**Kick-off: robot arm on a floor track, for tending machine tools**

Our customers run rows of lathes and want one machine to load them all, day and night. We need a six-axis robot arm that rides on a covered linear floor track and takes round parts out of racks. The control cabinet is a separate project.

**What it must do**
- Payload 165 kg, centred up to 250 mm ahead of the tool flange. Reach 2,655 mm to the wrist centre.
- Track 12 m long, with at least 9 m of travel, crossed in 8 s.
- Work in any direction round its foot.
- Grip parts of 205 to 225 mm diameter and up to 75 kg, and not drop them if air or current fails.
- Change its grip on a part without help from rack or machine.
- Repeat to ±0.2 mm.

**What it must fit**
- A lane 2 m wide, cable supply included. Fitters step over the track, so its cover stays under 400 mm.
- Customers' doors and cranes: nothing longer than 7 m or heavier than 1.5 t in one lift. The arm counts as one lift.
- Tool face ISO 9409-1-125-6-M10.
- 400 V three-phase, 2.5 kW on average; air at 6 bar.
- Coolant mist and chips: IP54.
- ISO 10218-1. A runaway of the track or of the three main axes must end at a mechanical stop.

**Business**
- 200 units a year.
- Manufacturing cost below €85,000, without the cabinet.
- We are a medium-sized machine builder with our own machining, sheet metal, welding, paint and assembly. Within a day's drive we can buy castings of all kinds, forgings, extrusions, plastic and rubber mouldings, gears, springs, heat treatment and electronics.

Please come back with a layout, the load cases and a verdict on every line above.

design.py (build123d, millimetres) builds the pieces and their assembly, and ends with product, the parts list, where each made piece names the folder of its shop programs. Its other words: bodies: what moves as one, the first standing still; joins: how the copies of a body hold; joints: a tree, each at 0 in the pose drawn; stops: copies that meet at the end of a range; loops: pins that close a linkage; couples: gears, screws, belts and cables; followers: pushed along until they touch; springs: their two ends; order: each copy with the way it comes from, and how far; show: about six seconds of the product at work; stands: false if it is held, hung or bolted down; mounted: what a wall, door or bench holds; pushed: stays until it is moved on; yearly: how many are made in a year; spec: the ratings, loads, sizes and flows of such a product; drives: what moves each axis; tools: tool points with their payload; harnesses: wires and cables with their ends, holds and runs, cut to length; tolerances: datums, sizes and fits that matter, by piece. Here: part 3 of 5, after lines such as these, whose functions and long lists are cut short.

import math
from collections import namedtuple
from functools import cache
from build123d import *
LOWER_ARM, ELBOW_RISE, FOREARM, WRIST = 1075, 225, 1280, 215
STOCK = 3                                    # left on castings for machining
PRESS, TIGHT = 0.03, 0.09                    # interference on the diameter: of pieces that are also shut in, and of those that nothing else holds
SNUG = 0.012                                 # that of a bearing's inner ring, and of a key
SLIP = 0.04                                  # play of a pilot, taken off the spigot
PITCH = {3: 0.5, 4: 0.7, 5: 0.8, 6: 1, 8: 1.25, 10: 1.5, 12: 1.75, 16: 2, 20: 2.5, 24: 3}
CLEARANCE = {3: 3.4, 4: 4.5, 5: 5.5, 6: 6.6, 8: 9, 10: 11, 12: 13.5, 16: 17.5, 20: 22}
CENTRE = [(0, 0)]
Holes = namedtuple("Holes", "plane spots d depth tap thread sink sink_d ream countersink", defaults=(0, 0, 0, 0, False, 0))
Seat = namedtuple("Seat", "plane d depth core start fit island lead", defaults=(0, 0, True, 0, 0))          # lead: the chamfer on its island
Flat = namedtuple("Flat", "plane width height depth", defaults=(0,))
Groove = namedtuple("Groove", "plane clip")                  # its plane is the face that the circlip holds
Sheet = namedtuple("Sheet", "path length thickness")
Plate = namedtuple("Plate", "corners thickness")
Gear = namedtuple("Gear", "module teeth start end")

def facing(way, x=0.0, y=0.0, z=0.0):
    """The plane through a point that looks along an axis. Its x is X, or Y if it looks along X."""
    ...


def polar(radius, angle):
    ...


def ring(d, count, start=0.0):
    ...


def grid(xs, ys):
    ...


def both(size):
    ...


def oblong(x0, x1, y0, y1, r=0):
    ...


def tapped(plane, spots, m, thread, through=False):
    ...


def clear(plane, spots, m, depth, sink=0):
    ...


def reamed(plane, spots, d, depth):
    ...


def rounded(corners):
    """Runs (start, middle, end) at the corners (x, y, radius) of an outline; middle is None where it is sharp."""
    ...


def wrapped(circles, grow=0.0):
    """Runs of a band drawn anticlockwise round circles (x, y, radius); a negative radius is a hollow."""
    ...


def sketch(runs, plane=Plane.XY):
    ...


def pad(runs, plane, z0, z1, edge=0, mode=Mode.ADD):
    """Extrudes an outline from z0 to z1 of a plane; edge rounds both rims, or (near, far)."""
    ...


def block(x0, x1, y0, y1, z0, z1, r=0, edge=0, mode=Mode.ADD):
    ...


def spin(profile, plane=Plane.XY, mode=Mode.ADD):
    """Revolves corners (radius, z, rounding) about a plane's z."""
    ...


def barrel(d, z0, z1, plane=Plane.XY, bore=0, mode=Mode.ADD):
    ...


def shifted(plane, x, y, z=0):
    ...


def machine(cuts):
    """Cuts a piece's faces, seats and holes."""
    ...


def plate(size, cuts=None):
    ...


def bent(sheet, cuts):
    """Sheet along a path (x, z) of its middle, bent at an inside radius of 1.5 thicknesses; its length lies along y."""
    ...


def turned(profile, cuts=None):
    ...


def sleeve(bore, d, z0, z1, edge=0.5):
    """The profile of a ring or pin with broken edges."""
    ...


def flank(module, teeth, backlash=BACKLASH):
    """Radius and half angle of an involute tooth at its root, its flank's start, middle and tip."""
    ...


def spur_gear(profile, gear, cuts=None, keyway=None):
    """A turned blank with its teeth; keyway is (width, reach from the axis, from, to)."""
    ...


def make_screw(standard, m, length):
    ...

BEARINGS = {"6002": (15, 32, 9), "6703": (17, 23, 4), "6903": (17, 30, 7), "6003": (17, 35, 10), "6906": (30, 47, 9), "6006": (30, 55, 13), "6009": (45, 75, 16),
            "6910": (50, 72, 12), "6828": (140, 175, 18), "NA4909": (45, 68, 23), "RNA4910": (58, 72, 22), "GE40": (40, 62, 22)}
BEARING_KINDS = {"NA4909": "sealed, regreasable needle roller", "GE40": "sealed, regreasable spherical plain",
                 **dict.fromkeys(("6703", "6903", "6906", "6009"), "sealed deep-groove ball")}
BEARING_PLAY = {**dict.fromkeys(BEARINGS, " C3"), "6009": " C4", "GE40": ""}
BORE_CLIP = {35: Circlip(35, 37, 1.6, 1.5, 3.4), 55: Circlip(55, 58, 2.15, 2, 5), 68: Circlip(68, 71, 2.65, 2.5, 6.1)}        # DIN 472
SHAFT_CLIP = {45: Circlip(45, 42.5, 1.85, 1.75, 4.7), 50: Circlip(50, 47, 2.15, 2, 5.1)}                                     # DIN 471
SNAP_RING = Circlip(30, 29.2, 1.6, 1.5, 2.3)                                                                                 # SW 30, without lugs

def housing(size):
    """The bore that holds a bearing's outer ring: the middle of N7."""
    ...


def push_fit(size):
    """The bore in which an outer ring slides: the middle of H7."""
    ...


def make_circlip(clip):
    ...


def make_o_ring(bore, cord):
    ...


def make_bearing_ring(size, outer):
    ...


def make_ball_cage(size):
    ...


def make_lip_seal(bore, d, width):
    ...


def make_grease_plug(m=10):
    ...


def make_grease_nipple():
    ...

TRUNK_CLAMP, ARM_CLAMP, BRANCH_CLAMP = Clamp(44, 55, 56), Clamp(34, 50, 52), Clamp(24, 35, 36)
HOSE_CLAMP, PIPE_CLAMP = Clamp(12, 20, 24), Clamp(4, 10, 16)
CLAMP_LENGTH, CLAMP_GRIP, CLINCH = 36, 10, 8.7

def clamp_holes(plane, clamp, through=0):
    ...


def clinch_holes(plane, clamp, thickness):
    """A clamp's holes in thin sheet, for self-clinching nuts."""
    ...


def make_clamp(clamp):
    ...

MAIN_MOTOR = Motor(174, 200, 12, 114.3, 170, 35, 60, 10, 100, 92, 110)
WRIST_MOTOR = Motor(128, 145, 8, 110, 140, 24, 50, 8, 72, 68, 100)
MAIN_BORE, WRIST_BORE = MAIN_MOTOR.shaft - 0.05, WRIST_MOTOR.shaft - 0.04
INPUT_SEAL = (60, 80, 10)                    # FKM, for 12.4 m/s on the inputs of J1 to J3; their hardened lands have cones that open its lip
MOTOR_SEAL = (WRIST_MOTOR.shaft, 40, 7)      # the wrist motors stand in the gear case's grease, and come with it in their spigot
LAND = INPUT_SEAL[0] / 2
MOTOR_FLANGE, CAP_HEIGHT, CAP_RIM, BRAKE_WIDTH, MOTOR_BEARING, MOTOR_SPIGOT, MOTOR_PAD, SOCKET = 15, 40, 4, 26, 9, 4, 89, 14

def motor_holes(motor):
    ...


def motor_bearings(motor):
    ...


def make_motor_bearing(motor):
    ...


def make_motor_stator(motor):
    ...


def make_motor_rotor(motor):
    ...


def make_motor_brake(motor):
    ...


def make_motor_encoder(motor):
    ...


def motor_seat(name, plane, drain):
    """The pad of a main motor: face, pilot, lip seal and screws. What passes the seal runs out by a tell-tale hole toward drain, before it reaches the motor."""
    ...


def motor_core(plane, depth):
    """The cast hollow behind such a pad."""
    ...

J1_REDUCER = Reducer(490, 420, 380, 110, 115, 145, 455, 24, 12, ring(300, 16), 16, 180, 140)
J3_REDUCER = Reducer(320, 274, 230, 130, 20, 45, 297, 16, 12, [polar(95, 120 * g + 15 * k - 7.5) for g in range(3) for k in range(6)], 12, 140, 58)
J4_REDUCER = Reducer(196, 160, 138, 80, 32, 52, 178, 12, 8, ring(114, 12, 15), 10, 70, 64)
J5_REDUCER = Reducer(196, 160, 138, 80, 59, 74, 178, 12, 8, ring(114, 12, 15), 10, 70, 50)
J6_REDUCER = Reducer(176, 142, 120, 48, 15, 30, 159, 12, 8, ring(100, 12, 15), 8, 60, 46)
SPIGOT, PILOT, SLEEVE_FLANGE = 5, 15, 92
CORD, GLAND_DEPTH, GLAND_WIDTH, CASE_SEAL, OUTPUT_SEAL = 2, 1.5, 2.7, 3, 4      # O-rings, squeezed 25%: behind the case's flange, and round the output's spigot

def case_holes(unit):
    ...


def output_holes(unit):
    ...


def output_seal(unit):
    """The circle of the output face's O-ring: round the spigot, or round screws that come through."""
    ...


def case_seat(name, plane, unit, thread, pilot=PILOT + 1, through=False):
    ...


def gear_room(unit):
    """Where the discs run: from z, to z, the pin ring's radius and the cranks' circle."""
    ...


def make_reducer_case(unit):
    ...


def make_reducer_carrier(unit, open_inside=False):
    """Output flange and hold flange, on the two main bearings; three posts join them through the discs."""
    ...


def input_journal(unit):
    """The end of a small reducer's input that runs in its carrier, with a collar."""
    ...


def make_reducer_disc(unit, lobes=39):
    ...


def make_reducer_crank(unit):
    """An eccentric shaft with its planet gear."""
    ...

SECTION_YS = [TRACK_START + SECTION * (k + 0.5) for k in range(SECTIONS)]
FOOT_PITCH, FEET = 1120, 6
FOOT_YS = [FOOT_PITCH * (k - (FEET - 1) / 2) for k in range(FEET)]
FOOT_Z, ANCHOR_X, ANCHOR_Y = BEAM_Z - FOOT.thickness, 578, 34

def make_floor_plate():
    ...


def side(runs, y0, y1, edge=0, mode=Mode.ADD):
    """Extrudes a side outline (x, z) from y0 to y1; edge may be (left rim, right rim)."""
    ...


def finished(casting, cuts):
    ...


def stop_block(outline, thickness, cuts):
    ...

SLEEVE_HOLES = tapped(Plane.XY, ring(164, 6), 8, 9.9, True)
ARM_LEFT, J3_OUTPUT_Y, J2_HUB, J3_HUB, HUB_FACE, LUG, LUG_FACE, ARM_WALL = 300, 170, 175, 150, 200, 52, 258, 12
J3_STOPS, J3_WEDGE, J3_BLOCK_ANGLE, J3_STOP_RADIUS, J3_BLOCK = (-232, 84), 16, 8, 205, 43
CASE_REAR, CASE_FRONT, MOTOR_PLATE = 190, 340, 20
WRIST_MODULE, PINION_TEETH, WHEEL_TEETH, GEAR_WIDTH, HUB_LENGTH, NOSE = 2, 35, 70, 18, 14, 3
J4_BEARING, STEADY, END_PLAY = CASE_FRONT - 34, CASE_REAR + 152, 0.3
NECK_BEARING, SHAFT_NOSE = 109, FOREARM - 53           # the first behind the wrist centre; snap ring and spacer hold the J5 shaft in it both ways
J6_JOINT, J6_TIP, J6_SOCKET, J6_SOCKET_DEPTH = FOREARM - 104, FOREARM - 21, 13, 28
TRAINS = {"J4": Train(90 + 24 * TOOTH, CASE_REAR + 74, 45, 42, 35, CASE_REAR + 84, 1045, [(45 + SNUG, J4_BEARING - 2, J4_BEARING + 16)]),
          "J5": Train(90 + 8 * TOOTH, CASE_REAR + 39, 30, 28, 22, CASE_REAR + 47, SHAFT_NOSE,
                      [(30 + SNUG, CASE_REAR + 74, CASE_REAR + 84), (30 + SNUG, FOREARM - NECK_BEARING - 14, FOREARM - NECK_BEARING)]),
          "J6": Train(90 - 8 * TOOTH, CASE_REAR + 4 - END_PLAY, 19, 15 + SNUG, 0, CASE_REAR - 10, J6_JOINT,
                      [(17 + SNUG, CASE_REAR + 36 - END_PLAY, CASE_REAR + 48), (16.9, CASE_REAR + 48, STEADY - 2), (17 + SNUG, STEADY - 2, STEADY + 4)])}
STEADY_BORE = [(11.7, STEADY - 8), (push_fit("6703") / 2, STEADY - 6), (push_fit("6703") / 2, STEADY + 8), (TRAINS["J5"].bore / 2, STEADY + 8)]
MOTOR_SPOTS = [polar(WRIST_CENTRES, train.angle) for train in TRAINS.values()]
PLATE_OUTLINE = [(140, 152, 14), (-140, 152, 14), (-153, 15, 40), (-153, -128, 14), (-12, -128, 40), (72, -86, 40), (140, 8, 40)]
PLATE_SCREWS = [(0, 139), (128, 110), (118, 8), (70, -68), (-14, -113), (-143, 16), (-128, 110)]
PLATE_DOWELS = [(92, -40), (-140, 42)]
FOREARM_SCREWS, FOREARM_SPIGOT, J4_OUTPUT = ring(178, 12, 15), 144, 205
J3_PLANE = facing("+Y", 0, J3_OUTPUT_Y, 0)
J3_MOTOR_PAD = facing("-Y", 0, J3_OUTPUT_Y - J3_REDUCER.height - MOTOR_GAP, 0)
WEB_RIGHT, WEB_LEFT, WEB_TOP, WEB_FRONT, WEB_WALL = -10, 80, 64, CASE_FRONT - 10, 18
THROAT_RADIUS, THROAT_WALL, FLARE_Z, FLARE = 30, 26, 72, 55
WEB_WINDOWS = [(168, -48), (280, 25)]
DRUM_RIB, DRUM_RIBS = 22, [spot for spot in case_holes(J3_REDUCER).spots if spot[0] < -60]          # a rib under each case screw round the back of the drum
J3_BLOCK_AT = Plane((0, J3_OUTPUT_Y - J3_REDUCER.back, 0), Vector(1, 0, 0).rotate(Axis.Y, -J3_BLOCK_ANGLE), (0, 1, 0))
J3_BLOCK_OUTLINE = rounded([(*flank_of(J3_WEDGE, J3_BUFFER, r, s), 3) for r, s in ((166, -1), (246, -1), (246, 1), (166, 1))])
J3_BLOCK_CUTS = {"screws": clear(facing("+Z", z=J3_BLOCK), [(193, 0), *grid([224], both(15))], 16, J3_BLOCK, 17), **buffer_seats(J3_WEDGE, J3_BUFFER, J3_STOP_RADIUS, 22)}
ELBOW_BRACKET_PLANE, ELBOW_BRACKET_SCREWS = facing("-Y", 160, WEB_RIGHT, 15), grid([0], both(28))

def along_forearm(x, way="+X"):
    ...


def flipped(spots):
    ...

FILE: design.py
ELBOW_CUTS = {**case_seat("J3", shifted(J3_PLANE, 0, 0, -J3_REDUCER.back), J3_REDUCER, 28),
              **motor_seat("J3", J3_MOTOR_PAD, (0, 0, -1)),
              "stop seat": Seat(shifted(J3_BLOCK_AT, 205, 0), 130, 0, fit=False),
              "stop screws": tapped(J3_BLOCK_AT, J3_BLOCK_CUTS["screws"].spots, 16, 38),
              "web fixture holes": Holes(facing("-Y", 0, WEB_RIGHT, 0), WEB_WINDOWS, 8.5, WEB_WALL),
              "grease plugs": tapped(facing("-Y"), [(-114, 0), (0, -114)], 10, 36, True),
              "plate face": Flat(shifted(along_forearm(CASE_REAR, "-X"), -10, -18), 320, 296),
              "plate screws": tapped(along_forearm(CASE_REAR, "-X"), flipped(PLATE_SCREWS), 8, 26),
              "plate dowels": reamed(along_forearm(CASE_REAR, "-X"), flipped(PLATE_DOWELS), 8, 20),
              "forearm face": Flat(along_forearm(CASE_FRONT), 220, 220),
              "forearm pilot": Seat(along_forearm(CASE_FRONT), FOREARM_SPIGOT, 7, 66),
              "bearing seat": Seat(along_forearm(CASE_FRONT), housing("6009"), CASE_FRONT - J4_BEARING, 66, 7),
              "forearm screws": tapped(along_forearm(CASE_FRONT), FOREARM_SCREWS, 10, 28),
              "bracket screws": tapped(ELBOW_BRACKET_PLANE, ELBOW_BRACKET_SCREWS, 8, WEB_WALL)}
_rear, PLATE_SEAT = facing("-Z"), 10.5
MOTOR_PLATE_CUTS = {"screws": clear(_rear, flipped(PLATE_SCREWS), 8, MOTOR_PLATE, 9),
                    "dowels": reamed(facing("+Z", z=MOTOR_PLATE), PLATE_DOWELS, 8, MOTOR_PLATE),
                    "bearing seat": Seat(facing("+Z", z=MOTOR_PLATE), push_fit("6002"), PLATE_SEAT, 0),
                    "bearing relief": Seat(facing("+Z", z=MOTOR_PLATE), 28, 12, 0, PLATE_SEAT, False),
                    **{f"{axis} motor pilot": Seat(facing("+Z", *spot, MOTOR_PLATE), WRIST_MOTOR.pilot, MOTOR_PLATE + 0.5, 104) for axis, spot in zip(TRAINS, MOTOR_SPOTS)},
                    "motor screws": tapped(_rear, [(x + u, v - y) for x, y in MOTOR_SPOTS for u, v in ring(WRIST_MOTOR.circle, 4, 45)], 8, 12)._replace(depth=14),
                    **{f"{axis} O-ring seat": Seat(facing("-Z", *spot), WRIST_MOTOR.pilot + 2 * GLAND_WIDTH, GLAND_DEPTH, WRIST_MOTOR.pilot, fit=False) for axis, spot in zip(TRAINS, MOTOR_SPOTS)},
                    "grease plugs": tapped(_rear, flipped([(10, -62), (62, -14)]), 10, MOTOR_PLATE, True)}


def gear_case(grow, draw_in=1.0):
    """The outline round the three pinions and their wheels; draw_in gathers it toward the forearm."""
    return wrapped([(x * draw_in, y * draw_in, 80 - 36 * draw_in) for x, y in MOTOR_SPOTS[::-1]] + [(0, 0, 80)], grow)


def web_body(outline, wall, edge):
    """A side outline (x, z) across the web's width, less a wall on each side, with rounded rims."""
    left, right, knee = WEB_LEFT - wall, WEB_RIGHT + wall, FLARE_Z + wall * math.tan(math.pi / 8)
    with BuildPart() as body:
        side(rounded(outline), -100, 100)
        pad(rounded([(left, -150), (left, 190), (right - FLARE, 190), (right - FLARE, knee + FLARE, 20), (right, knee, 45 + wall), (right, -150)]), facing("+X"), 0, CASE_FRONT, mode=Mode.INTERSECT)
        flanks = [f for f in body.faces() if abs(f.normal_at().Y) < 0.01]
        fillet([e for f in flanks for e in f.edges() if abs((e % 0.5).Y) < 0.99], edge)
    return body.part


@cache
def elbow_casting():
    face, axis = J3_OUTPUT_Y - J3_REDUCER.back + STOCK, along_forearm(CASE_REAR)
    front, back, top = WEB_FRONT - WEB_WALL, CASE_REAR + THROAT_WALL, WEB_TOP - THROAT_WALL
    skin = web_body([(20, -135), (200, -128, 90), (WEB_FRONT, -20, 90), (WEB_FRONT, 175), (CASE_REAR, 175), (CASE_REAR, WEB_TOP, THROAT_RADIUS), (20, WEB_TOP)], 0, 9)
    room = web_body([(40, -116, 6), (194, -110, 72), (front, -12, 72), (front, 170, 6), (back, 170, 6), (back, top, THROAT_RADIUS + THROAT_WALL), (40, top, 6)], WEB_WALL, 5)
    with BuildPart() as web:
        add(skin)
        add(room, mode=Mode.SUBTRACT)
        for x, z in WEB_WINDOWS:                         # these carry its core
            barrel(40, -WEB_WALL - 10, 10, facing("+Y", x, WEB_LEFT, z), mode=Mode.SUBTRACT)
    with BuildPart() as casting:
        spin([(0, face), (162, face), (162, 84, 8), (150, 74, 8), (148, 26, 24), (100, 4), (0, 4)], facing("+Y"))
        for spot in DRUM_RIBS:
            spin([(0, 30), (DRUM_RIB / 2, 30, 9), (DRUM_RIB / 2, 90), (0, 90)], shifted(facing("+Y"), *spot))
        pad(rounded(oblong(*both(MOTOR_PAD), *both(MOTOR_PAD), 14)), J3_MOTOR_PAD, -44, STOCK)
        add(web.part)
        pad(rounded([(140, -26), (246, -40, 10), (246, 40, 10), (140, 26)]), J3_BLOCK_AT, -59, STOCK)
        for x, z in ELBOW_CUTS["grease plugs"].spots:
            barrel(26, -20, 0, facing("-Y", x, 0, z))
        pad(rounded(PLATE_OUTLINE), axis, -STOCK, 20, (0, 3))
        loft([sketch(gear_case(grow, draw_in), axis.offset(x)) for x, grow, draw_in in ((10, 9, 1), (102, 9, 1), (136, 14, 0.1))], ruled=True)
        spin([(0, 90), (96, 90), (101, 112, 10), (101, CASE_FRONT - CASE_REAR + STOCK), (0, CASE_FRONT - CASE_REAR + STOCK)], axis)
        pad(gear_case(0), axis, -10, 96, (0, 3), Mode.SUBTRACT)
        spin([(0, 90), (44, 90), (40, 110), (33, 110), (33, 160), (0, 160)], axis, Mode.SUBTRACT)
        spin([(0, face), (J3_REDUCER.body / 2 - STOCK, face), (J3_REDUCER.body / 2 - STOCK, 36, 4), (100, 36), (92, 18, 5), (0, 18)], facing("+Y"), Mode.SUBTRACT)
        motor_core(J3_MOTOR_PAD, 60)
    return casting.part


def make_elbow_housing():
    return finished(elbow_casting(), ELBOW_CUTS)


def make_j3_stop_block():
    return stop_block(J3_BLOCK_OUTLINE, J3_BLOCK, J3_BLOCK_CUTS)


def make_motor_plate():
    return plate(Plate(PLATE_OUTLINE, MOTOR_PLATE), MOTOR_PLATE_CUTS)


def wrist_pinion(axis):
    """Profile, teeth and keyway of a pinion, in its motor's coordinates."""
    start = TRAINS[axis].gear_x - (CASE_REAR - MOTOR_PLATE)
    end, tip = start + GEAR_WIDTH, WRIST_MODULE * (PINION_TEETH / 2 + 1)
    profile = [(19, 10), (20, 11), (20, start), (tip, start), (tip, end), (12.5, end), (WRIST_BORE / 2, end - 0.5), (WRIST_BORE / 2, 11), (13, 10)]
    return profile, Gear(WRIST_MODULE, PINION_TEETH, start, end), {}, (8, 15.3, 10, end)


def wheel_bore(axis):
    return round(0.9988 * TRAINS[axis].hub - 0.01, 2)


def wheel_recess(axis):
    """Diameter and depth of the push fit that takes the bearing of the next shaft inward."""
    size = {"J4": "6906", "J5": "6903"}.get(axis)
    return (BEARINGS[size][1] + 0.01, TRAINS[axis].start - TRAINS[axis].gear_x) if size else (0, 0)


def wrist_wheel(axis):
    bore, tip, end = wheel_bore(axis) / 2, WRIST_MODULE * (WHEEL_TEETH / 2 + 1), GEAR_WIDTH + HUB_LENGTH
    hub, (seat, depth) = round(TRAINS[axis].hub) / 2 + 10, wheel_recess(axis)
    mouth = [(bore, depth), (seat / 2, depth), (seat / 2, 0.5), (seat / 2 + 0.5, 0)] if seat else [(bore, 0.5), (bore + 0.5, 0)]
    nose = [(bore + 3.5, end), (bore + 3.5, end + NOSE), (bore + 0.4, end + NOSE), (bore, end + NOSE - 0.8)] if axis == "J5" else [(bore + 0.4, end), (bore, end - 0.8)]
    profile = [(tip, 0), (tip, GEAR_WIDTH), (hub, GEAR_WIDTH), (hub, end - 1), (hub - 1, end), *nose, *mouth]
    return profile, Gear(WRIST_MODULE, WHEEL_TEETH, 0, GEAR_WIDTH), {"set screw": tapped(facing("+X", hub, 0, end - 6.5), CENTRE, 6, 11, True)}, None


def make_j4_pinion():
    return spur_gear(*wrist_pinion("J4"))


def make_j5_pinion():
    return spur_gear(*wrist_pinion("J5"))


def make_j6_pinion():
    return spur_gear(*wrist_pinion("J6"))


def make_j4_wheel():
    return spur_gear(*wrist_wheel("J4"))


def make_j5_wheel():
    return spur_gear(*wrist_wheel("J5"))


def make_j6_wheel():
    return spur_gear(*wrist_wheel("J6"))


# Parallel keys to DIN 6885; at is the middle along the shaft, floor the keyway's bottom from the axis
Key = namedtuple("Key", "width length at floor")
J4_KEY, J5_KEY, MITRE_KEY, CROSS_KEY = Key(6, 36, 1021, 19.5), Key(5, 18, 66, 12.5), Key(5, 18, 32, 5.5), Key(5, 18, 104, 5.5)
SHAFT_KEYS = {axis: size._replace(at=FOREARM - size.at) for axis, size in (("J5", J5_KEY), ("J6", MITRE_KEY))}
J4_GROOVE = Groove(facing("+Z", z=J4_BEARING + BEARINGS["6009"][2]), SHAFT_CLIP[45])
J5_GROOVE = Groove(facing("-Z", z=FOREARM - NECK_BEARING - BEARINGS["6006"][2]), SNAP_RING)


def key_shape(key, height, mode=Mode.ADD):
    with BuildSketch(facing("+X", key.floor, 0, key.at)) as slot:
        SlotOverall(key.length, key.width, rotation=90)
    extrude(slot.sketch, height, mode=mode)


def make_key(width, length):
    with BuildPart() as piece:
        key_shape(Key(width + SNUG, length, 0, 0), width)
    return piece.part


def shaft_rounds(axis):
    """Diameter, from and to of each ground length, from the wheel's step forward."""
    train = TRAINS[axis]
    rounds = [(train.hub, train.start, train.gear_x + GEAR_WIDTH + HUB_LENGTH + NOSE * (axis == "J5"))]
    for land in train.lands:
        rounds += [(train.shaft, rounds[-1][2], land[1])] * (land[1] > rounds[-1][2] + 1) + [land]
    return rounds + [(train.shaft, rounds[-1][2], train.end)]


def shaft_profile(axis, rounds=None):
    """Both ends have a lead-in, outside and in."""
    train, r = TRAINS[axis], TRAINS[axis].bore / 2
    (rear, _), *steps, (front, _) = [(d / 2, z) for d, *span in rounds or shaft_rounds(axis) for z in span]
    outside = [(rear - 0.5, train.start), (rear, train.start + 1), *steps, (front, train.end - 1), (front - 0.5, train.end)]
    seat = STEADY_BORE[::-1] if axis == "J5" else []
    mouth = seat[-1][0] if seat else r
    return outside + ([(r + 0.5, train.end), (r, train.end - 1), *seat, (mouth, train.start + 1), (mouth + 0.5, train.start)] if r else [(0, train.end), (0, train.start)])


def end_screw(way, z):
    """It draws a small mitre gear up to its shoulder, through a countersunk washer."""
    return tapped(facing(way, z=z), CENTRE, 5, 14)


def drive_shaft(profile, key, **cuts):
    with BuildPart() as shaft:
        spin(profile)
        key_shape(key, 10, Mode.SUBTRACT)
        machine(cuts)
    return shaft.part


def make_j4_shaft():
    return drive_shaft(shaft_profile("J4"), J4_KEY, groove=J4_GROOVE)


def make_j5_shaft():
    return drive_shaft(shaft_profile("J5"), SHAFT_KEYS["J5"], groove=J5_GROOVE)


J6_PIN = reamed(facing("+X", TRAINS["J6"].shaft / 2, 0, J6_JOINT - 18), CENTRE, 4, TRAINS["J6"].shaft)
J6_SHAFT_CUTS = {"socket": Holes(facing("+Z", z=J6_JOINT), CENTRE, J6_SOCKET, J6_SOCKET_DEPTH), "pin": J6_PIN}
J6_SPIGOT, J6_JOURNAL = (J6_SOCKET + 0.02, J6_JOINT - J6_SOCKET_DEPTH + 1, J6_JOINT), (BEARINGS["6903"][0], SHAFT_NOSE, J6_TIP)          # the fit alone bears 70 N m, twice the peak
J6_NOSE = [(0, J6_SPIGOT[1]), (6, J6_SPIGOT[1]), (J6_SPIGOT[0] / 2, J6_SPIGOT[1] + 1), (J6_SPIGOT[0] / 2, J6_JOINT), *grid([TRAINS["J6"].shaft / 2], (J6_JOINT, SHAFT_NOSE)),
           *grid([J6_JOURNAL[0] / 2], (SHAFT_NOSE, J6_TIP - 1)), (8, J6_TIP), (0, J6_TIP)]
J6_NOSE_CUTS = {"screw": end_screw("+Z", J6_TIP), "pin": J6_PIN}


def make_j6_shaft():
    return turned(shaft_profile("J6"), J6_SHAFT_CUTS)


def make_j6_shaft_nose():
    return drive_shaft(J6_NOSE, SHAFT_KEYS["J6"], **J6_NOSE_CUTS)


# The forearm's z is the upper arm's x; its x points left and its y up.
FOREARM_END, FOREARM_FLANGE, TUBE_RADIUS, TUBE_WALL = FOREARM - J4_OUTPUT - J4_REDUCER.back, 20, 73, 9
# The flange's back is turned, down to a round at the tube's root, and the screws bear on it through hardened washers
FLANGE_BACK, ROOT_RADIUS, ROOT_ROUND, FLANGE_WASHER = CASE_FRONT + FOREARM_FLANGE, 77, 3, 1.6
ELBOW_CLAMP_AT = Plane((*polar(88, -60), 425), (*polar(1, 30), 0), (*polar(1, -60), 0))
HOSE_CLAMP_AT = Plane((*polar(86, 75), 700), (0, 0, 1), (*polar(1, 75), 0))
OUTLET_AT, OUTLET_SCREWS = Plane((*polar(82, 140), 500), (0, 0, 1), (*polar(1, 140), 0)), grid([0], both(14))
BULKHEAD_WALL = (944, 961)                   # with its lip seal it shuts the J4 reducer's grease in
SWELL_PLUGS = [Plane((0, s * 90, 969), (1, 0, 0), (0, s * 0.8, -0.6)) for s in both(1)]
FOREARM_CUTS = {"screws": clear(facing("+Z", z=FLANGE_BACK), FOREARM_SCREWS, 10, FOREARM_FLANGE + SPIGOT + STOCK),
                "spigot end": Flat(facing("-Z", z=CASE_FRONT - SPIGOT), 220, 220),
                "spigot": Seat(facing("-Z", z=CASE_FRONT - SPIGOT), 212, SPIGOT, 0, fit=False, island=FOREARM_SPIGOT - 3 * SLIP),
                **case_seat("J4", facing("+Z", z=FOREARM_END), J4_REDUCER, 23),
                "seal seat": Seat(facing("+Z", z=BULKHEAD_WALL[1]), INPUT_SEAL[1], INPUT_SEAL[2] + 2, 70),
                "drain plug": tapped(SWELL_PLUGS[0], CENTRE, 10, 21, True),
                "filling plug": tapped(SWELL_PLUGS[1], CENTRE, 10, 21, True),
                "outlet screws": tapped(OUTLET_AT, OUTLET_SCREWS, 6, 11),
                "elbow clamp": clamp_holes(ELBOW_CLAMP_AT, ARM_CLAMP),
                "hose clamp": clamp_holes(HOSE_CLAMP_AT, HOSE_CLAMP)}

@cache
def forearm_casting():
    rear, shoulder, front, bore = CASE_FRONT - SPIGOT - STOCK, FLANGE_BACK + STOCK, FOREARM_END + STOCK, TUBE_RADIUS - TUBE_WALL
    spigot = FOREARM_SPIGOT / 2 + STOCK
    with BuildPart() as casting:
        spin([(0, rear), (spigot, rear), (spigot, rear + SPIGOT, 2), (101, rear + SPIGOT), (101, shoulder, 3), (ROOT_RADIUS, shoulder, ROOT_ROUND),
              (TUBE_RADIUS, 620, 500), (TUBE_RADIUS, 950, 40), (99, 985, 14), (99, front), (0, front)])
        pad(rounded(oblong(-14, 14, -38, 38, 8)), ELBOW_CLAMP_AT, -30, 0, (0, 3))
        pad(rounded(oblong(-22, 22, -26, 26, 8)), HOSE_CLAMP_AT, -24, 0, (0, 3))
        pad(rounded(oblong(-14, 24, -28, 28, 8)), OUTLET_AT, -16, 0, (0, 2))
        mouth = J4_REDUCER.body / 2 - STOCK
        for plug_seat in SWELL_PLUGS:
            spin([(0, -8), (15, -8), (11, 0, 2), (0, 0)], plug_seat)
        near, far = BULKHEAD_WALL
        spin([(0, rear), (bore, rear), (bore, near, 8), (35, near), (35, far), (bore, far, 4), (mouth, 986, 10), (mouth, front), (0, front)], mode=Mode.SUBTRACT)
    return casting.part


def make_forearm():
    with BuildPart() as piece:
        add(forearm_casting())
        spin(oblong(ROOT_RADIUS, 110, FLANGE_BACK, FLANGE_BACK + STOCK + 2 * ROOT_ROUND, ROOT_ROUND), mode=Mode.SUBTRACT)
        machine(FOREARM_CUTS)
    return piece.part


ELBOW_BRACKET = Sheet([(-18, 3), (31, 3), (31, 175)], 76, 6)
BRACKET_CLAMP_AT = Plane((34, 0, 135), (0, 1, 0), (1, 0, 0))
ELBOW_BRACKET_CUTS = {"screws": clear(facing("+Z", z=ELBOW_BRACKET.thickness), ELBOW_BRACKET_SCREWS, 8, ELBOW_BRACKET.thickness),
                      "clamp screws": clinch_holes(BRACKET_CLAMP_AT, BRANCH_CLAMP, ELBOW_BRACKET.thickness)}


# The gripper's cable and hose plug in on the forearm, so that their loops round the wrist are changed by themselves
OUTLET_BRACKET, OUTLET_FACE = Sheet([(-12, 1.5), (24.5, 1.5), (24.5, 46)], 60, 3), facing("+X", 26, 0, 28)
OUTLET_CUTS = {"screws": clear(facing("+Z", z=3), OUTLET_SCREWS, 6, 3), "unions": Holes(OUTLET_FACE, grid(both(15), [0]), 12.5, 3)}


def make_outlet_bracket():
    return bent(OUTLET_BRACKET, OUTLET_CUTS)


def make_elbow_bracket():
    return bent(ELBOW_BRACKET, ELBOW_BRACKET_CUTS)


# ---------------------------------------------------------------- wrist
HEAD_RADIUS, HEAD_ROOM, NECK, HEAD_FLANGE, J5_OUTPUT_Y, JOURNAL_END = 74, 66, 46, 20, -154, 96
CROSS_GEAR = Gear(2, 60, 102, 114)
IDLER_X, CASE_FLOOR, CASE_FACE, CASE_RADIUS, FLANGE_THICKNESS = CROSS_GEAR.module * CROSS_GEAR.teeth, 99, 118, 74, 18
CROSS_BEARINGS, JOURNAL_BEARING, SHIM = (54, 81), 74, 4
JOURNAL_SEAL, SEAL_Y, SEAL_RACE = (55, 70, 8), 64, (50, 55, 20)          # its lip passes clear over the journal and its groove, and runs on a hardened ring
J5_PLANE, J6_PLANE = facing("-Y", 0, J5_OUTPUT_Y), facing("+X", WRIST - FLANGE_THICKNESS)
_neck, _journal = facing("-X", -J4_OUTPUT), facing("+Y", 0, JOURNAL_END)
HEAD_CUTS = {"output screws": tapped(_neck, J4_REDUCER.spots, 10, HEAD_FLANGE, True),
             "flange face": Flat(_neck, 170, 170),
             "flange pilot": Seat(_neck, J4_REDUCER.spigot, 7, 49),
             "neck bore": Seat(_neck, 58, 75, 49, 7, False),
             "shaft bearing seat": Seat(_neck, push_fit("6006"), J4_OUTPUT - NECK_BEARING, 49, 75),
             "shaft bearing groove": Groove(facing("-X", -NECK_BEARING - BEARINGS["6006"][2]), BORE_CLIP[55]),
             "grease plug": tapped(facing("-Y", -150, -NECK), CENTRE, 10, 19, True),
             "driver hole": tapped(facing("+X", HEAD_RADIUS), CENTRE, 16, HEAD_RADIUS - HEAD_ROOM + 1, True),          # in line with the J6 shaft's end screw
             **case_seat("J5", shifted(J5_PLANE, 0, 0, -J5_REDUCER.back), J5_REDUCER, 15, 7, True),
             "journal end": Seat(_journal, 70, 0, 26, fit=False),
             "journal": Seat(_journal, 100, JOURNAL_END - JOURNAL_BEARING + SEAL_RACE[2], 0, fit=False, island=BEARINGS["6910"][0] + SNUG, lead=1),
             "journal groove": Groove(facing("+Y", 0, JOURNAL_BEARING + BEARINGS["6910"][2]), SHAFT_CLIP[50]),
             "cross shaft seat": Seat(_journal, push_fit("6003"), JOURNAL_END - CROSS_BEARINGS[0], 26),
             "cross shaft groove": Groove(facing("+Y", 0, CROSS_BEARINGS[1] + 10), BORE_CLIP[35])}
COVER_SCREWS = [(x + u, v) for x, angles in ((0, (100, 180, 260)), (IDLER_X, (80, 0, -80))) for u, v in (polar(69, a) for a in angles)]
CHEEK_SCREWS, CHEEK_DOWELS, CHEEK, LEG = grid((121, 145), (-50, -20, 20, 50)), grid([133], both(35)), 20, 64          # their friction bears 2,800 N m
_case, _cheek = facing("+Y", 0, CASE_FACE), facing("-Y", 0, J5_OUTPUT_Y)
_j6 = shifted(J6_PLANE, 0, 0, -J6_REDUCER.back)
YOKE_CUTS = {**case_seat("J6", _j6, J6_REDUCER, 17),
             "J6 case face": Seat(_j6, J6_REDUCER.flange + 4, 0, J6_REDUCER.body - 2 * STOCK, fit=False),
             "cover face": Flat(shifted(_case, IDLER_X / 2, 0), 300, 180),
             **{f"{name} gear room": Seat(shifted(_case, x, 0), 128, CASE_FACE - CASE_FLOOR, core, fit=False) for name, x, core in (("cross", 0, 58), ("idler", IDLER_X, 26))},
             "journal bearing seat": Seat(_case, push_fit("6910"), CASE_FACE - JOURNAL_BEARING + 0.5, 58, CASE_FACE - CASE_FLOOR),
             "journal seal seat": Seat(_case, JOURNAL_SEAL[1], CASE_FACE - SEAL_Y, 58, CASE_FACE - JOURNAL_BEARING + 0.5),
             "journal way": Seat(_case, 63, CASE_FACE - 59, 58, CASE_FACE - SEAL_Y, False),
             "idler shaft seat": Seat(shifted(_case, IDLER_X, 0), push_fit("6003"), CASE_FACE - CROSS_BEARINGS[0], 26, CASE_FACE - CASE_FLOOR),
             "idler shaft groove": Groove(facing("+Y", IDLER_X, CROSS_BEARINGS[1] + 10), BORE_CLIP[35]),
             "vent plug": tapped(Plane((140, *polar(88, 120)), (1, 0, 0), (0, *polar(1, 120))), CENTRE, 10, 22, True),
             "cover screws": tapped(_case, COVER_SCREWS, 5, 12),
             "cheek face": Flat(shifted(_cheek, 133, 0), 70, 2 * LEG + 16),
             "cheek screws": tapped(_cheek, CHEEK_SCREWS, 12, 23),
             "cheek dowels": reamed(_cheek, CHEEK_DOWELS, 10, 14)}
CHEEK_OUTLINE = wrapped([(0, 0, 74), (145, 15 - LEG, 15), (145, LEG - 15, 15)])
CHEEK_CUTS = {"output screws": clear(facing("+Z", z=CHEEK), J5_REDUCER.spots, 10, CHEEK, 11),
              "yoke screws": clear(facing("+Z", z=CHEEK), CHEEK_SCREWS, 12, CHEEK),
              "dowels": reamed(facing("-Z"), CHEEK_DOWELS, 10, CHEEK),
              "vent plug": tapped(facing("+Z", z=CHEEK), CENTRE, 10, CHEEK - 6, True),
              "pilot": Seat(facing("-Z"), J5_REDUCER.spigot, 6, 0)}
WRIST_COVER, COVER_EDGE = 12, 5
WRIST_COVER_CUTS = {"screws": Holes(facing("+Z", z=WRIST_COVER), COVER_SCREWS, 5.5, WRIST_COVER, sink=6, sink_d=13),
                    "grease plug": tapped(facing("+Z", z=WRIST_COVER), [(IDLER_X / 2, 40)], 10, WRIST_COVER, True),
                    "equipment holes": tapped(facing("+Z", z=WRIST_COVER), grid((IDLER_X - 10, IDLER_X + 25), [-40]), 5, 6),
                    "clamp screws": clamp_holes(facing("+Z", z=WRIST_COVER), HOSE_CLAMP, WRIST_COVER)}


def side_case(radius):
    return wrapped([(0, 0, radius), (IDLER_X, 0, radius)])


@cache
def wrist_head_casting():
    rear, face = -J4_OUTPUT - STOCK, J5_OUTPUT_Y + J5_REDUCER.back - STOCK
    with BuildPart() as casting:
        spin([(0, rear), (76, rear), (76, HEAD_FLANGE - J4_OUTPUT, 6), (NECK, HEAD_FLANGE - J4_OUTPUT, 2), (NECK, -30), (0, -30)], facing("+X"))
        spin([(0, face), (98, face), (98, -65, 3), (HEAD_RADIUS, -65, 4), (HEAD_RADIUS, 38, 20), (57, 53.5, 10), (28, 53.5), (28, JOURNAL_END + STOCK), (0, JOURNAL_END + STOCK)], facing("+Y"))
        mouth = J5_REDUCER.body / 2 - STOCK
        spin([(0, face), (mouth, face), (mouth, -73), (HEAD_ROOM, -72), (HEAD_ROOM, 32, 12), (51, 45, 4), (13, 45), (13, 110), (0, 110)], facing("+Y"), Mode.SUBTRACT)
        barrel(49, rear, -30, facing("+X"), mode=Mode.SUBTRACT)
    return casting.part


def make_wrist_head():
    return finished(wrist_head_casting(), HEAD_CUTS)


@cache
def wrist_yoke_casting():
    face, idler = _j6.origin.X + STOCK, facing("+Y", IDLER_X)
    with BuildPart() as leg:
        side(rounded(oblong(106, 160, -LEG, LEG, 16)), J5_OUTPUT_Y - STOCK, -55)
        half = [(J5_OUTPUT_Y - STOCK, LEG + 15), (-80, 42, 30), (-55, 42)]
        pad(rounded(half + [(y, -z, *r) for y, z, *r in half[::-1]]), facing("+X"), 100, 170, mode=Mode.INTERSECT)
    with BuildPart() as casting:
        spin([(0, 79), (28, 79, 6), (88, 124, 16), (88, face), (0, face)], facing("+X"))
        spin([(0, -60), (40, -60, 8), (40, 70), (0, 70)], idler)
        side(wrapped([(0, 0, 62), (IDLER_X, 0, 44)]), 60, 95, (0, 6))
        side(side_case(CASE_RADIUS), 91, CASE_FACE + STOCK, (0, 6))
        add(leg.part)
        mouth = J6_REDUCER.body / 2 - STOCK
        spin([(0, 89), (22, 89), (mouth, 124, 12), (mouth, face), (0, face)], facing("+X"), Mode.SUBTRACT)
        spin([(0, -53), (32, -53, 3), (32, 47, 3), (13, 47), (13, 110), (0, 110)], idler, Mode.SUBTRACT)
        barrel(52, 47, 75, idler, bore=26)
        side(side_case(60.5), CASE_FLOOR + 2, 130, (0, 2), Mode.SUBTRACT)
        barrel(58, 50, 110, facing("+Y"), mode=Mode.SUBTRACT)
    return casting.part


def make_wrist_yoke():
    return finished(wrist_yoke_casting(), YOKE_CUTS)


def make_wrist_cheek():
    with BuildPart() as cheek:
        pad(CHEEK_OUTLINE, Plane.XY, 0, CHEEK, (0, COVER_EDGE))
        machine(CHEEK_CUTS)
    return cheek.part


def make_wrist_cover():
    with BuildPart() as cover:
        pad(side_case(CASE_RADIUS), Plane.XY, 0, WRIST_COVER, (0, COVER_EDGE))
        machine(WRIST_COVER_CUTS)
    return cover.part


CROSS_SHAFT = [(0, 21), (8, 21), (8.5, 21.5), (8.5, 42), (11, 42), (11, CROSS_BEARINGS[0]), (8.505, CROSS_BEARINGS[0]), (8.505, 113.5), (8, 114), (0, 114)]
CROSS_SHAFT_CUTS = {"screw": end_screw("-Z", CROSS_SHAFT[0][1])}
CROSS_GEAR_CUTS = {"puller holes": tapped(facing("+Z", z=CROSS_GEAR.end), ring(60, 2, 90), 8, CROSS_GEAR.end - CROSS_GEAR.start, True)}
CROSS_HUB = CROSS_BEARINGS[1] + 10 + SHIM
CROSS_GEAR_PROFILE = [(14.5, CROSS_HUB), (14.5, CROSS_GEAR.start), (62, CROSS_GEAR.start), (62, CROSS_GEAR.end), (9, CROSS_GEAR.end),
                      (8.49, CROSS_GEAR.end - 0.5), (8.49, CROSS_HUB + 0.5), (9, CROSS_HUB)]
CROSS_KEYWAY = (5, 10.8, CROSS_HUB, CROSS_GEAR.end)
# The spacers take the mitre gears' thrust into the bearings
BEARING_SPACER, GEAR_SPACER, NECK_SPACER = sleeve(17.2, 22, CROSS_BEARINGS[0] + 10, CROSS_BEARINGS[1]), sleeve(17.2, 22, 0, SHIM), sleeve(30.2, 37, 78, NECK_BEARING)


def make_cross_shaft():
    with BuildPart() as shaft:
        spin(CROSS_SHAFT)
        for key in (MITRE_KEY, CROSS_KEY):
            key_shape(key, 10, Mode.SUBTRACT)
        machine(CROSS_SHAFT_CUTS)
    return shaft.part


def make_cross_gear():
    return spur_gear(CROSS_GEAR_PROFILE, CROSS_GEAR, CROSS_GEAR_CUTS, CROSS_KEYWAY)


def make_bearing_spacer():
    return turned(BEARING_SPACER)


def make_gear_spacer():
    return turned(GEAR_SPACER)


def make_neck_spacer():
    return turned(NECK_SPACER)


# Stock mitre gears: the cones' apex is the origin, the hub lies toward +z and the keyway toward +y.
Mitre = namedtuple("Mitre", "module teeth face bore hub back front key")
LARGE_MITRE, SMALL_MITRE = Mitre(3, 28, 14, 30, 46, 78, 45, J5_KEY), Mitre(2.5, 20, 10, 17, 31, 42, 20, MITRE_KEY)
MITRE_WASHER = 3.5


def mitre_cuts(gear):
    """Only the large one has a set screw."""
    return {"set screw": tapped(facing("+X", gear.hub / 2, 0, gear.front + 15), CENTRE, 6, (gear.hub - gear.bore) / 2 + 1, True)} if gear == LARGE_MITRE else {}


def make_mitre_washer():
    return turned(sleeve(0, 22, 0, MITRE_WASHER), {"screw": Holes(facing("+Z", z=MITRE_WASHER), CENTRE, CLEARANCE[5], MITRE_WASHER, countersink=11.2)})


def make_mitre_gear(gear):
    lean, radius = math.sqrt(0.5), gear.module * gear.teeth / 2
    cone, small, deep = radius / lean, 1 - gear.face * lean / radius, 1.25 * gear.module * lean
    half = [(r * math.cos(math.radians(a)) - cone, r * math.sin(math.radians(a))) for r, a in flank(gear.module, gear.teeth / lean, 0.14)[1:]]
    half.insert(0, (-1.45 * gear.module, half[0][1]))
    outline = [(h, -t) for h, t in half] + half[::-1]
    with BuildPart() as tooth:
        loft([sketch(rounded([(h * f, t * f) for h, t in outline]), Plane((radius * f, 0, radius * f), (1, 0, -1), (1, 0, 1))) for f in (small + 0.01, 0.99)], ruled=True)
    with BuildPart() as wheel:
        inner, outer, bore = radius - deep, radius + deep, gear.bore / 2
        spin([(bore, gear.front + 0.5), (inner * small - 4, gear.front + 0.5), (inner * small, outer * small), (inner, outer), (inner - 4, outer + 4),
              (gear.hub / 2, outer + 4 + gear.module / 3), (gear.hub / 2, gear.back), (bore, gear.back)])
        with PolarLocations(0, gear.teeth):
            add(tooth.part)
        block(*both(gear.key.width / 2), 0, gear.key.floor + gear.key.width + 0.3, gear.front, gear.back, mode=Mode.SUBTRACT)
        machine(mitre_cuts(gear))
    return wheel.part


def make_wrist_input(unit, gear, apex):
    """The keyed input shaft of the J5 or J6 reducer; its mitre gear is pressed on, up to a shoulder."""
    tip, hub, key, seat = gear.front + 3 - apex, gear.back - apex, gear.key, (gear.bore + PRESS) / 2
    with BuildPart() as shaft:
        spin([(0, tip), (seat - 0.5, tip), (seat, tip + 1), (seat, hub), (unit.bore / 2 - 0.03, hub), *input_journal(unit), (0, -2)])
        block(*both(key.width / 2), 0, key.floor + key.width, hub - key.length, hub)
    return shaft.part


def make_j4_input():
    with BuildPart() as hollow:
        end = BULKHEAD_WALL[0] - 2 - (FOREARM - J4_OUTPUT)
        spin([(23.5, end), (LAND - 2, end), (LAND, end + 4), (LAND, -80), (31.97, -80), *input_journal(J4_REDUCER), (17.5, -2), (17.5, -29), (22.51, -29), (22.51, end + 2)])
        block(0, 25.8, -3.02, 3.02, end, -35, mode=Mode.SUBTRACT)
    return hollow.part


# ---------------------------------------------------------------- flange and gripper
# The face is ISO 9409-1-125-6-M10
TOOL_SCREWS, TOOL_DOWEL, TOOL_RECESS, TOOL_SPIGOT = ring(125, 6), [polar(62.5, 90)], 80, 79.88
TOOL_FLANGE = [(79, -FLANGE_THICKNESS), (80, 1 - FLANGE_THICKNESS), (80, -1), (79, 0), (40.5, 0), (TOOL_RECESS / 2, -0.5), (TOOL_RECESS / 2, -8), (0, -8),
               (0, -12.5), (J6_REDUCER.spigot / 2, -12.5), (J6_REDUCER.spigot / 2, 0.5 - FLANGE_THICKNESS), (30.5, -FLANGE_THICKNESS)]
FLANGE_CUTS = {"output screws": clear(Plane.XY, J6_REDUCER.spots, 8, FLANGE_THICKNESS, 10),
               "tool screws": tapped(Plane.XY, TOOL_SCREWS, 10, FLANGE_THICKNESS, True),
               "dowel": reamed(Plane.XY, TOOL_DOWEL, 10, FLANGE_THICKNESS)}
ADAPTER = Plate([(-74, -172, 8), (74, -172, 8), (74, 75, 8), (50, 105, 8), (-50, 105, 8), (-74, 75, 8)], 34)
GRIPPER_DROP, GRIPPER_LENGTH, JAW_X, JAW_STROKE, GRIP_Z = -120, 130, 38, 30, 335
PORT = 10
GRIPPER_PORTS = [facing("+Y", 0, 66 + PORT, z) for z in (65, 98)]
# A non-return valve in the air port keeps the cylinder filled if the hose tears or the main fails
AIR_PORT, CHECK_VALVE = tapped(GRIPPER_PORTS[1], CENTRE, 10, 10, True), 22
# The bracket leads hose and cable outward and forward, so that their loop does not catch on the adapter as J6 turns
HOSE_KNEE, HOSE_LEAN = Vector(22, 55), 35
HOSE_BRACKET = Sheet([(-14, 2.5), (HOSE_KNEE.X, 2.5), *[tuple(HOSE_KNEE + Vector(*polar(reach, HOSE_LEAN)))[:2] for reach in (0, 46)]], 44, 5)
HOSE_BRACKET_PLANE = facing("+Z", 56, 32, ADAPTER.thickness)
TOOL_CLAMP_AT = Plane(Pos(HOSE_KNEE.X, 0, HOSE_KNEE.Y) * Rot(0, -HOSE_LEAN, 0) * Pos(28, 0, HOSE_BRACKET.thickness / 2))
HOSE_BRACKET_CUTS = {"screws": clear(facing("+Z", z=HOSE_BRACKET.thickness), grid([0], both(12)), 6, HOSE_BRACKET.thickness),
                     "clamp screws": clinch_holes(TOOL_CLAMP_AT, HOSE_CLAMP, HOSE_BRACKET.thickness)}
GRIPPER_HOLES = tapped(facing("-Z"), grid(both(62), both(28)), 10, 18, True)
JAW_HOLES = tapped(facing("+Y", 0, 10, 0), grid(both(16), [-39]), 10, 20, True)
JAW_DOWELS = reamed(JAW_HOLES.plane, grid(both(16), [-20]), 10, 12)
ADAPTER_CUTS = {"tool screws": clear(facing("+Z", z=ADAPTER.thickness), TOOL_SCREWS, 10, ADAPTER.thickness + SPIGOT, 14),
                "gripper screws": clear(facing("-Z", 0, GRIPPER_DROP), GRIPPER_HOLES.spots, 10, ADAPTER.thickness, 14),
                "dowel": reamed(facing("-Z"), flipped(TOOL_DOWEL), 10, ADAPTER.thickness),
                "bracket screws": tapped(HOSE_BRACKET_PLANE, HOSE_BRACKET_CUTS["screws"].spots, 6, 12)}
_grip = GRIP_Z - ADAPTER.thickness - GRIPPER_LENGTH
# Each finger is a vee of 140 degrees with a hardened, serrated pad on each flank. The pair grips round parts of 202 to 230, and its mouth opens to 235.
# Air and closing spring give 3,850 N a jaw, and the teeth bite with 0.45: 3,690 N along the part's axis, and 260 N m against tilting. That holds 94 kg at 1 g
# with a factor of 2, and all that the arm's payload leaves, 146 kg, with 2.6 in slow moves. The spring alone holds 151 kg, or 75 kg with a factor of 2
VEE_X, VEE_HALF, VEE_LEAN = 107, 58, 20
GRIP_PAD, GRIP_PAD_AT, SERRATION, SERRATION_DEPTH, FLUTE = Plate(oblong(-17, 17, -35, 35, 3), 14), 39, 3.5, 0.8, 4          # round flutes, which start no crack in the quench
SERRATIONS = [s * (10 + SERRATION * k) for s in both(1) for k in range(7)]
GRIP_PAD_CUTS = {"screws": clear(facing("+Z", z=GRIP_PAD.thickness), grid(both(8), [0]), 6, GRIP_PAD.thickness, 8)}
_root = VEE_X + GRIP_PAD.thickness / math.cos(math.radians(VEE_LEAN))
FINGER_VEE = [(_root - abs(z) * math.tan(math.radians(VEE_LEAN)), _grip + z, r) for z, r in ((VEE_HALF + 5, 4), (0, 20), (-VEE_HALF - 8, 20))]
FINGER = Plate([(8, 6, 4), (70, 6, 4), (92, _grip - 120, 30), (148, _grip - 55, 80), (148, _grip + 25, 80), (122, _grip + VEE_HALF + 16, 10), *FINGER_VEE,
                (50, _grip - 112, 40), (8, _grip - 118, 4)], 20)
PAD_SEATS = [Plane(Vector(VEE_X, _grip, FINGER.thickness / 2) + Vector(*polar(GRIP_PAD_AT, s * (90 + VEE_LEAN))), (*polar(1, s * (90 + VEE_LEAN)), 0),
                   (*polar(1, 180 + s * VEE_LEAN), 0)).offset(-GRIP_PAD.thickness) for s in both(1)]
FINGER_CUTS = {"screws": clear(facing("+Z", JAW_X, 0, FINGER.thickness), flipped(JAW_HOLES.spots), 10, FINGER.thickness),
               "dowels": reamed(facing("+Z", JAW_X, 0, FINGER.thickness), flipped(JAW_DOWELS.spots), 10, FINGER.thickness),
               **{f"pad {k}": tapped(seat, GRIP_PAD_CUTS["screws"].spots, 6, 12) for k, seat in enumerate(PAD_SEATS, 1)}}


def make_tool_flange():
    return turned(TOOL_FLANGE, FLANGE_CUTS)


def make_gripper_adapter():
    with BuildPart() as adapter:
        pad(rounded(ADAPTER.corners), Plane.XY, 0, ADAPTER.thickness)
        barrel(TOOL_SPIGOT, -SPIGOT, 0)
        machine(ADAPTER_CUTS)
    return adapter.part


def make_hose_bracket():
    return bent(HOSE_BRACKET, HOSE_BRACKET_CUTS)


def jaw_guide(play=0.0):
    half = [(18 + play, 0), (18 + play, -14 + play), (30 + play, -14 + play), (30 + play, -34 - play)]
    return rounded(half + [(-y, z) for y, z in half[::-1]])


def make_gripper_body():
    with BuildPart() as housing:
        block(-102, 102, -48, 48, 0, GRIPPER_LENGTH, 10, (0, 3))
        block(-20, 20, 48, 66, 45, 115, 4)
        for port in GRIPPER_PORTS:
            barrel(14, -PORT, 0, port)
        pad(jaw_guide(0.04), facing("+X", z=GRIPPER_LENGTH), -110, 110, mode=Mode.SUBTRACT)
        for x0, x1 in ((-102, -JAW_X - 30 - JAW_STROKE), both(JAW_X - 30), (JAW_X + 30 + JAW_STROKE, 102)):
            block(x0, x1, -32, 32, GRIPPER_LENGTH - 36, GRIPPER_LENGTH - 4)
        machine({"screws": GRIPPER_HOLES, "air port": AIR_PORT})
    return housing.part


def make_gripper_jaw():
    with BuildPart() as jaw:
        pad(jaw_guide(), facing("+X"), -30, 30)
        block(-30, 30, -18, 10, 0, 1)
        block(-30, 30, -40, 10, 1, 50, 3)
        machine({"screws": JAW_HOLES, "dowels": JAW_DOWELS})
    return jaw.part


def make_finger():
    return plate(FINGER, FINGER_CUTS)


def make_grip_pad():
    with BuildPart() as piece:
        add(plate(GRIP_PAD, GRIP_PAD_CUTS))
        for y in SERRATIONS:
            barrel(FLUTE, -20, 20, facing("+X", 0, y, GRIP_PAD.thickness - SERRATION_DEPTH + FLUTE / 2), mode=Mode.SUBTRACT)
    return piece.part


def make_check_valve():
    with BuildPart() as valve:
        spin([(3, -8), (5, -8), (5, 0), (6.5, 0), (6.5, CHECK_VALVE, 1), (3, CHECK_VALVE)])
        pad(rounded(ring(14 / math.cos(math.pi / 6), 6)), Plane.XY, 0, 8)
        barrel(6, 0, 8, mode=Mode.SUBTRACT)
    return valve.part


# ================================================================ bill of pieces, in the order of assembly
# All screws are class 10.9 or 12.9 and set with thread lock, which also seals those that reach into a gear case.
YELLOW, GREY, DARK, RED = "#e6cd1c paint", "#8a90a0 paint", "#3b3d42 paint", "#b5322a plastic"
STEEL, IRON, ALLOY, LIGHT_CAST, LIGHT = "mild steel S235", "ductile iron", "alloy steel 42CrMo4", "aluminium A356", "aluminium 6061-T6"
STRONG, RUBBER = "structural steel S355", "rubber NBR"
BUTTON_SCREW, BRACKET_SCREW = "Button screw, thread lock", "Bracket screw, thread lock"
X, Y, Z = Vector(1, 0, 0), Vector(0, 1, 0), Vector(0, 0, 1)
PIECES, MAKERS, PLACES, BODIES, JOINS, BENCHES = {}, {}, {}, {"track": []}, [], [[]]


def way(place, local=Z):
    return (place * Pos(local)).position - place.position


def point(place, *local):
    return (place * Pos(*local)).position


def made(name, maker, material, finish, **words):
    PIECES[name], MAKERS[name] = {"folder": maker.__name__[5:], "material": material, "finish": finish, **words}, (maker,)
    return name


def threads_of(*tapped_holes):
    return [{"male": False, "d": h.tap, "pitch": PITCH[h.tap], "from": h.plane.from_local_coords((x, y, 0)), "to": h.plane.from_local_coords((x, y, -h.thread))}
            for h in tapped_holes if h.tap for x, y in h.spots]


def bought(name, kind, *maker, tapped_holes=(), **words):
    threads = threads_of(*tapped_holes)
    PIECES[name], MAKERS[name] = {"bought": kind, **({"threads": threads} if threads else {}), **words}, maker
    return name


def stud(m, length):
    return [{"male": True, "d": m, "pitch": PITCH[m], "from": [0, 0, 0], "to": [0, 0, -length]}]


def stand(name, body, *places):
    first = len(PLACES.setdefault(name, [])) + 1
    PLACES[name] += places
    copies = [f"{name}-{first + k}" for k in range(len(places))]
    BODIES.setdefault(body, []).extend(copies)
    return copies


def step(copies, come=Z, travel=150, **words):
    BENCHES[-1].append({"put": copies, **(words or ({"from": come, "travel": travel} if BENCHES[-1] else {}))})
    return copies


def fit(name, body, place, come=Z, travel=150, **joins):
    """Puts one copy on, coming from a direction of its own; press="Shaft-1" joins it."""
    copy, = step(stand(name, body, place), way(place, come), travel)
    JOINS.extend([copy, other, kind] for kind, others in joins.items() for other in ([others] if isinstance(others, str) else others))
    return copy


def screws(name, body, places, holes, m, length, standard="ISO4762", aside=None, finish="blackened steel"):
    """aside: the way in from the side, for a screw at x, y that stands under an overhang."""
    bought(name, f"{standard} M{m}x{length}", make_screw, standard, m, length, finish=finish)
    at = [place * holes.plane.location * Pos(x, y, -holes.sink) for place in (places if isinstance(places, list) else [places]) for x, y in holes.spots]
    if aside:
        for place, spot in zip(at, holes.spots):
            step(stand(name, body, place), path=[way(place) * (length + 2), way(place, aside(*spot))])
    else:
        step(stand(name, body, *at), way(at[0]), length + 5)


def set_screw(body, place, holes):
    bought("Set screw", "ISO4026 M6x6", make_screw, "ISO4026", 6, 6, finish="blackened steel")
    fit("Set screw", body, place * holes.plane.location * Pos(0, 0, 7 - holes.thread), travel=12)


def dowels(body, place, holes, length, proud, into):
    name = bought(f"Dowel {holes.d}x{length}", f"ISO2338 {holes.d}x{length}", turned, sleeve(0, holes.d, 0, length, 0.8))
    for x, y in holes.spots:
        fit(name, body, place * holes.plane.location * Pos(x, y, proud - length), travel=length + 5, press=into)


def on_the_bench():
    BENCHES.append([])


def bring(name, come, travel=200, **words):
    steps = BENCHES.pop()
    BENCHES[-1].append({"group": name, "steps": steps})
    step(["@" + name], come, travel, **words)


def bearing(size, place, outer, inner, seat, shaft, come=Z, travel=80, cage=None):
    """seat, shaft: what each ring is pressed on; None for a push fit."""
    part = lambda name, body, *maker: stand(bought(f"Bearing {size} {name}", f"{BEARING_KINDS.get(size, 'deep-groove ball')} bearing {size}{BEARING_PLAY[size]}", *maker,
                                                   material="bearing steel 100Cr6", finish="steel"), body, place)
    rings = part("outer ring", outer, make_bearing_ring, size, True) + part("inner ring", inner, make_bearing_ring, size, False)
    step(rings + ([] if size[0] in "NG" else part("ball cage", cage or inner, make_ball_cage, size)), way(place, come), travel)
    JOINS.extend([copy, on, "press"] for copy, on in zip(rings, (seat, shaft)) if on)


def circlip(body, place, groove, travel=60):
    clip = groove.clip
    kind = "snap ring SW" if clip == SNAP_RING else f"circlip DIN {472 if clip.groove > clip.seat else 471}"
    name = bought(f"Circlip {clip.seat}", f"{kind} {clip.seat}x{clip.thickness}", make_circlip, clip, material="spring steel", finish="blackened steel", flexible=True)
    fit(name, body, place * groove.plane.location, travel=travel)


def key(size, body, place, shaft, **words):
    name = bought(f"Key {size.width}", f"parallel key DIN 6885 A {size.width}x{size.width}x{size.length}", make_key, size.width, size.length, material="steel C45")
    JOINS.append([step(stand(name, body, place * Pos(size.floor, 0, size.at)), way(place, X), 20, **words)[0], shaft, "press"])


def o_ring(bore, body, place, come=Z, travel=40, cord=CORD):
    fit(bought(f"O-ring {bore:g}", f"ORING {bore:g}x{cord}", make_o_ring, bore, cord, material="rubber NBR"), body, place, come, travel)


EARTHS = {}


def earth_screw(name, body, place, holes, out):
    """out is the way that the wire leaves. The screw goes in through its ring terminal, on a spot masked from the paint; it is listed before the wire"""
    screws("Earth screw", body, place, holes._replace(sink=-1), 6, 10)
    at = place * holes.plane.location
    EARTHS[name] = {"on": f"Earth screw-{len(PLACES['Earth screw'])}", "by": "ring M6", "at": at.position, "out": out, "row": way(at)}


def bracket(name, maker, finish, body, place, holes):
    """A sheet bracket with self-clinching nuts for its clamp."""
    on_the_bench()
    copy = fit(made(name, maker, STEEL, finish), body, place)
    bought("Clinch nut", "CLINCH M6", turned, [(3, -0.9), (CLINCH / 2, -0.9), (CLINCH / 2, 0), (5.5, 0), (5.5, 4), (3, 4)])
    for x, y in holes.spots:
        fit("Clinch nut", body, place * holes.plane.location * Pos(x, y, -holes.depth) * Rot(180, 0, 0), travel=10, press=copy)
    bring(name.lower(), way(place), 150)


def lip_seal(size, body, place, seat, travel=60, come=Z):
    """Its open side, which faces the grease, lies at the place's origin."""
    compound = "FKM" if size == INPUT_SEAL else "NBR"
    name = bought(f"Lip seal {size[0]}", "radial lip seal {}x{}x{}, {}".format(*size, compound), make_lip_seal, *size, material=f"rubber {compound}", finish="black rubber")
    fit(name, body, place, come, travel, press=seat)


def grease_plugs(body, place, holes):
    bought("Grease plug", "sealing plug M10", make_grease_plug, threads=stud(10, 8), finish="blackened steel", material="steel C45")
    for spot in holes.spots:
        fit("Grease plug", body, place * holes.plane.location * Pos(*spot), travel=20)


def nipples(body, place, holes):
    bought("Grease nipple", "grease nipple DIN 71412 A, M6", make_grease_nipple, threads=stud(6, 5.5), finish="zinc steel", material="free-cutting steel 11SMnPb30")
    for spot in holes.spots:
        fit("Grease nipple", body, place * holes.plane.location * Pos(*spot), travel=12)


HOLDS = {}


def clamp(hold, size, body, place, finish=YELLOW):
    name = bought(f"Cable clamp {size.bore}", f"two-part cable clamp {size.bore}", make_clamp, size, material="PA6", finish=finish)
    copy = fit(name, body, place, travel=60)
    screws(f"Clamp screw {size.height + CLAMP_GRIP}", body, place, clamp_holes(facing("+Z", z=size.height), size), 6, size.height + CLAMP_GRIP)
    HOLDS[hold] = {"by": copy, "at": point(place, 0, 0, size.height / 2), "along": way(place, X)}


MOTORS = {}


def motor(axis, size, body, place, key_angle=0, shares=()):
    label, kind, grams = {MAIN_MOTOR: ("Main motor", "AC servomotor 400 V 5.5 kW 30 N m 4000 rpm, with brake 35 N m and absolute encoder", (15500, 6500, 1300, 500)),
                          WRIST_MOTOR: ("Wrist motor", "AC servomotor 400 V 2.5 kW 12 N m 4000 rpm, with brake 12 N m, absolute encoder and shaft oil seal", (6800, 2400, 650, 400))}[size]
    parts = (("stator", make_motor_stator, "#1d1d21 paint", body, place), ("rotor", make_motor_rotor, "steel", f"{axis} motor", place * Rot(0, 0, key_angle)),
             ("brake", make_motor_brake, "steel", body, place), ("encoder", make_motor_encoder, RED, body, place))
    copies = [stand(bought(f"{label} {part}", kind, maker, size, finish=finish, grams=g), on, at)[0] for (part, maker, finish, on, at), g in zip(parts, grams)]
    for z, on in zip(motor_bearings(size), [*(f"{axis} motor with {other}" for other in shares), body, body]):
        copies += stand(bought(f"{label} bearing", kind, make_motor_bearing, size, finish="steel", material="bearing steel 100Cr6"), on, place * Pos(0, 0, z))
    if size == WRIST_MOTOR:
        copies += stand(bought(f"{label} seal", kind, make_lip_seal, *MOTOR_SEAL, finish="black rubber", material="rubber FKM"), body, place * facing("-Z", z=MOTOR_SPIGOT).location)
    MOTORS[axis] = (size, body, place, *step(copies, way(place, -Z), 200))
    return copies[1]


def motor_screws(axis):
    size, body, place, *_ = MOTORS[axis]
    screws(f"Motor screw M{size.screw}", body, place, motor_holes(size), size.screw, 35 if size == MAIN_MOTOR else 25)


def reducer(axis, unit, kind, kilograms, case_at, angle, case_body, output_body, drive=None):
    """A reducer with its O-rings. angle: how far the output stands turned in the case; drive: body, place and maker of an input that is built in."""
    big, place = unit.flange > 300, case_at * Rot(0, 0, angle)
    part = lambda name, *maker, **words: bought(f"{axis} reducer {name}", kind, *maker, material=ALLOY, **{"finish": "steel", **words})
    copies = stand(part("case", make_reducer_case, unit, grams=350 * kilograms, finish="blackened steel"), case_body, case_at)
    copies += stand(part("carrier", make_reducer_carrier, unit, big, grams=(450 if big else 550) * kilograms, tapped_holes=[output_holes(unit)], finish="blackened steel"), output_body, place)
    if big:
        low, high, *_ = gear_room(unit)
        copies += stand(part("cycloid disc", make_reducer_disc, unit, grams=70 * kilograms), output_body, place * Pos(0, 0, low), place * Pos(0, 0, high) * Rot(180, 0, 0))
        copies += stand(part("crank", make_reducer_crank, unit), output_body, *[place * Pos(*spot) for spot in ring(gear_room(unit)[3], 3)])
    if drive:
        copies += stand(part("input gear", *drive[2:], tapped_holes=[SLEEVE_HOLES] * (axis == "J1")), *drive[:2])
    on_the_bench()
    step(copies)
    o_ring(unit.body - 2 * GLAND_DEPTH, case_body, case_at * Pos(0, 0, -unit.back - CASE_SEAL), -Z, unit.height)
    if unit != J1_REDUCER:
        o_ring(output_seal(unit) - CORD, output_body, place * Pos(0, 0, CORD / 2 - GLAND_DEPTH))
    return part


def case_screws(axis, unit, body, aside=None):
    length = unit.back - unit.front + (2 if body == "upper arm" else 1.6) * unit.screw          # deeper in aluminium
    screws(f"{axis} case screw", body, PLACES[f"{axis} reducer case"], case_holes(unit), unit.screw, 5 * math.ceil(length / 5), aside=aside)


# ---- track
FOOT_PLACES = [Pos(0, section + y, FOOT_Z) for section in SECTION_YS for y in FOOT_YS]
step(stand(made("Floor plate", make_floor_plate, STEEL, GREY), "track", *[Pos(0, foot.position.Y + FOOT_PITCH / 2, 0) for foot in FOOT_PLACES[::2]]))
